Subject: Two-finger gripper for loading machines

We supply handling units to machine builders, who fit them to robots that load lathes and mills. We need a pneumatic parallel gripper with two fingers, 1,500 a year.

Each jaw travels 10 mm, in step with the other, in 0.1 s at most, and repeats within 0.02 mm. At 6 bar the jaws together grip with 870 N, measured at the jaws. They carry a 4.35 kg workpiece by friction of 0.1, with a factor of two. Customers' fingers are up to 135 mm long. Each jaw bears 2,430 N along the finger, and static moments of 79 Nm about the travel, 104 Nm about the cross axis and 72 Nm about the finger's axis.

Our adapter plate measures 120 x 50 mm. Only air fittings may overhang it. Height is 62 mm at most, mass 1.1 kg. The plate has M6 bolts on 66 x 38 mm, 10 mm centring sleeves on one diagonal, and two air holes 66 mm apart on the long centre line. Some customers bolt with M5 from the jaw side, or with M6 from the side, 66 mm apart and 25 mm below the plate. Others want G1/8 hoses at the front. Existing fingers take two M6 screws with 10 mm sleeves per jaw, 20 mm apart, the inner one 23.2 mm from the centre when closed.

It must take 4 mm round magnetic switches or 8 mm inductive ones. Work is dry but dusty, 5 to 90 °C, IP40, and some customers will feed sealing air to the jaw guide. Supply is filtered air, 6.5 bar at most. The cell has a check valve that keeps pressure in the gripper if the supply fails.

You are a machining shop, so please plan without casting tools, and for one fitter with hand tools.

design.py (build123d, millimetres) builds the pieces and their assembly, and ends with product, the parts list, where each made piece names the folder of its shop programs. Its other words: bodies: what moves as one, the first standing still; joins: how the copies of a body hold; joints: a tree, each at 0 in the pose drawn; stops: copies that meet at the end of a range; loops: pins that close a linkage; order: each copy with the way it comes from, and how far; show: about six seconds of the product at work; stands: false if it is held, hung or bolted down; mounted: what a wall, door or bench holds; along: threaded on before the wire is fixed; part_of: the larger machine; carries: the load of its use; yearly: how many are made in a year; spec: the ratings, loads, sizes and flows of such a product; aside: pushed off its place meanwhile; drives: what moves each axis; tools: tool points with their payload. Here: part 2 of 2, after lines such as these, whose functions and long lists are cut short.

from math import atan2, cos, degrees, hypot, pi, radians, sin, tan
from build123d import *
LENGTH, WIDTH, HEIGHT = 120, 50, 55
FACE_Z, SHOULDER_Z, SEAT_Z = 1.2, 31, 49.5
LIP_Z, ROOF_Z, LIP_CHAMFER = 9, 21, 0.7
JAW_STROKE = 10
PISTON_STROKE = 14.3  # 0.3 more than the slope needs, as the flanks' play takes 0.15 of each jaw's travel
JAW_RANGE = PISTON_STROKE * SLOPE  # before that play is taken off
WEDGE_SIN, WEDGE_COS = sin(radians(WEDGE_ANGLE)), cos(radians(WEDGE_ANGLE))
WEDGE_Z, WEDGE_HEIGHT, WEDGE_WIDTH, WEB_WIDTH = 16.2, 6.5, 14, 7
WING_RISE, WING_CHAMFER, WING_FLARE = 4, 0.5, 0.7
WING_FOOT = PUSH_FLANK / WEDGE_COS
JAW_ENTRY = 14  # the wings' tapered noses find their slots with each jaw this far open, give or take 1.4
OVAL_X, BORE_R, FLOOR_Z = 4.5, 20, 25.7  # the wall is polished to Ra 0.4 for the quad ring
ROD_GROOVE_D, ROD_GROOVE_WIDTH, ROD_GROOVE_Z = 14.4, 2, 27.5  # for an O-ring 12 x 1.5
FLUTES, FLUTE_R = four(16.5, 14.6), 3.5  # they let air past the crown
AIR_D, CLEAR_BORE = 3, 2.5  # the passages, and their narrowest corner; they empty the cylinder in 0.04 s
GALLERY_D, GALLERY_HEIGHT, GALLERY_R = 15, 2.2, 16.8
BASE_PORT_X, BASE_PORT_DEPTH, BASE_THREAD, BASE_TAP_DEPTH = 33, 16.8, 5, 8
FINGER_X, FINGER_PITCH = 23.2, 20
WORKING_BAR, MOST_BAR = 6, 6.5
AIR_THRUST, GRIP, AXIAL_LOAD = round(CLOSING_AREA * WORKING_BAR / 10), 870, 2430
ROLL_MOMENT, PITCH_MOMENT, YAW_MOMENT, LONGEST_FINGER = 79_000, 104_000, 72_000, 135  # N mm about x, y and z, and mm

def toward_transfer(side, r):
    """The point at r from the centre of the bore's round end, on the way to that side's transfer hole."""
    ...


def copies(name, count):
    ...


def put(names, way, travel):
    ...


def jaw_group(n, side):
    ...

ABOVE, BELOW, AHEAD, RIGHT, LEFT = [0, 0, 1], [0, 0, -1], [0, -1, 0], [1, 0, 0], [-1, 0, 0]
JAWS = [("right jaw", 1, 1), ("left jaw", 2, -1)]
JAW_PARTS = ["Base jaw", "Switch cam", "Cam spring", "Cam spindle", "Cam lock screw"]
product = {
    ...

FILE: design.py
    # Medium threadlocker also holds the piston, cover, plate and bracket screws and the purge plug
    "joins": [
        *[[name, "Piston-1", "glue"] for name in copies("Magnet", 2)],
        ["Ball plug-1", "Cylinder cover-1", "press"],
        ["Label-1", "Housing-1", "glue"],
        *[[name, "Housing-1", "rests"] for name in copies("Base seal", 2)],  # the robot's adapter plate squeezes them by 20%
    ],
    "joints": [
        {"name": "piston", "type": "slide", "on": "housing", "moves": "piston", "at": [0, 0, ROD_GROOVE_Z], "axis": BELOW, "range": [0, PISTON_STROKE]},
        *[{"name": name, "type": "slide", "on": "housing", "moves": name, "at": [side * FINGER_X, 0, (LIP_Z + ROOF_Z) / 2],
           "axis": [side, 0, 0], "range": [0, JAW_RANGE]} for name, _, side in JAWS],
    ],
    "loops": [{"between": [name, "piston"], "type": "slot", "at": [side * WING_FOOT, 0, WEDGE_Z + WING_RISE / 2], "axis": [0, 1, 0],
               "along": [side * WEDGE_SIN, 0, WEDGE_COS]} for name, _, side in JAWS],
    "stops": [
        {"joint": "piston", "at": 0, "between": ["Piston-1", "Cylinder cover-1"]},
        {"joint": "piston", "at": PISTON_STROKE, "between": ["Piston-1", "Housing-1"]},
    ],
    # Air on 1,504 mm2 closes the jaws, and on 1,617 mm2 opens them. The gripper has no electrics
    "drives": [{"joint": "piston", "by": ["Housing-1", "Piston-1"], "rated": AIR_THRUST, "peak": round(AIR_THRUST * MOST_BAR / WORKING_BAR), "speed": 280}],
    "tools": [{"on": "Base jaw-1", "at": [FINGER_X + FINGER_PITCH / 2, 0, 0], "payload_kg": 4.35}],
    "order": [
        {"put": ["Housing-1"]},
        put("Rod seal-1", ABOVE, 35),
        jaw_group(1, 1), put("@jaw 1", RIGHT, 65),
        jaw_group(2, -1), put("@jaw 2", LEFT, 65),
        # The greased jaws lie free in the slot. One straight push on the wedge enters its wings, which then draw the jaws shut
        {**put("Wedge hook-1", BELOW, 50), "aside": {f"{part}-{n}": [side * JAW_ENTRY, 0, 0] for part in JAW_PARTS for _, n, side in JAWS}},
        {"group": "piston", "steps": [{"put": ["Piston-1"]}, put(copies("Magnet", 2), BELOW, 12), put(["Piston seal-1", "Rod seal-2"], BELOW, 12)]},
        put("@piston", ABOVE, 20),  # a prop under the wedge holds it up until the screw is tight
        put("Piston screw-1", ABOVE, 25),
        put(copies("Transfer seal", 2), ABOVE, 10),
        {"group": "cover", "steps": [{"put": ["Cylinder cover-1"]}, put("Ball plug-1", LEFT, 5), put("Cover seal-1", BELOW, 8)]},
        put("@cover", ABOVE, 15),
        put(copies("Cover screw", 4), ABOVE, 20),
        put("Cover plate-1", BELOW, 10),
        put(copies("Plate screw", 4), BELOW, 12),
        put("Sensor bracket-1", RIGHT, 25), put(["Bracket screw-1", "Bracket screw-2", "Clamp screw-1"], RIGHT, 30),
        put("Sensor bracket-2", LEFT, 25), put(["Bracket screw-3", "Bracket screw-4", "Clamp screw-2"], LEFT, 30),
        put("Groove stop-1", ABOVE, 35),
        put("Stop screw-1", AHEAD, 10),
        put(copies("Plug ring", 2), AHEAD, 10),
        put([*copies("Port plug", 2), "Purge plug-1", "Label-1"], AHEAD, 15),
        put(copies("Base seal", 2), ABOVE, 10),
    ],
    "show": [
        {"move": {"piston": PISTON_STROKE}, "seconds": 1.2},
        {"move": {"piston": PISTON_STROKE / 3}, "seconds": 0.8},
        {"move": {"piston": PISTON_STROKE / 3}, "seconds": 0.8},
        {"move": {"piston": PISTON_STROKE}, "seconds": 0.8},
        {"move": {"piston": 0}, "seconds": 1},
        {"move": {"piston": PISTON_STROKE}, "seconds": 0.8},
        {"move": {"piston": 0}, "seconds": 0.6},
    ],
    "carries": [{"on": [name], "newtons": AXIAL_LOAD} for name in copies("Base jaw", 2)],
    "stands": False,
    "mounted": ["Housing-1"],
    "part_of": "industrial robot",
    "spec": {
        "size": [LENGTH, None, HEIGHT],
        "grams": 990,
        "ip": 40,
        "mates": [["Housing-1", "G1/8"], ["Housing-1", "M6"], ["Housing-1", "M5"], ["Base jaw-1", "M6"], ["Base jaw-2", "M6"]],
        "work": [{"drive": "piston", "by": "fluid", "out": name, "travel": JAW_STROKE, "newtons": GRIP, "rated": AIR_THRUST}
                 for name, _, _ in JAWS],
        "loads": [{"in": "Housing-1", "bar": MOST_BAR}, {"in": "Cylinder cover-1", "bar": MOST_BAR},
                  *[{"on": f"Base jaw-{n}", "newtons": round(moment / LONGEST_FINGER), "way": way, "at": [side * FINGER_X, y, z]}
                    for _, n, side in JAWS
                    for moment, way, y, z in ((ROLL_MOMENT, AHEAD, 0, -LONGEST_FINGER), (PITCH_MOMENT, [side, 0, 0], 0, -LONGEST_FINGER),
                                              (YAW_MOMENT, [side, 0, 0], LONGEST_FINGER, 0))]],
        "flows": [
            {"of": "air", "bar": WORKING_BAR, "in": [-BASE_PORT_X, 0, HEIGHT - 3], "out": [FLUTES[2][0] + 1, FLUTES[2][1] + 1.5, SEAT_Z + 2], "bore": CLEAR_BORE},
            {"of": "air", "bar": WORKING_BAR, "in": [BASE_PORT_X, 0, HEIGHT - 3], "out": [*toward_transfer(1, GALLERY_R), FLOOR_Z + 1], "bore": CLEAR_BORE},
        ],
    },
}
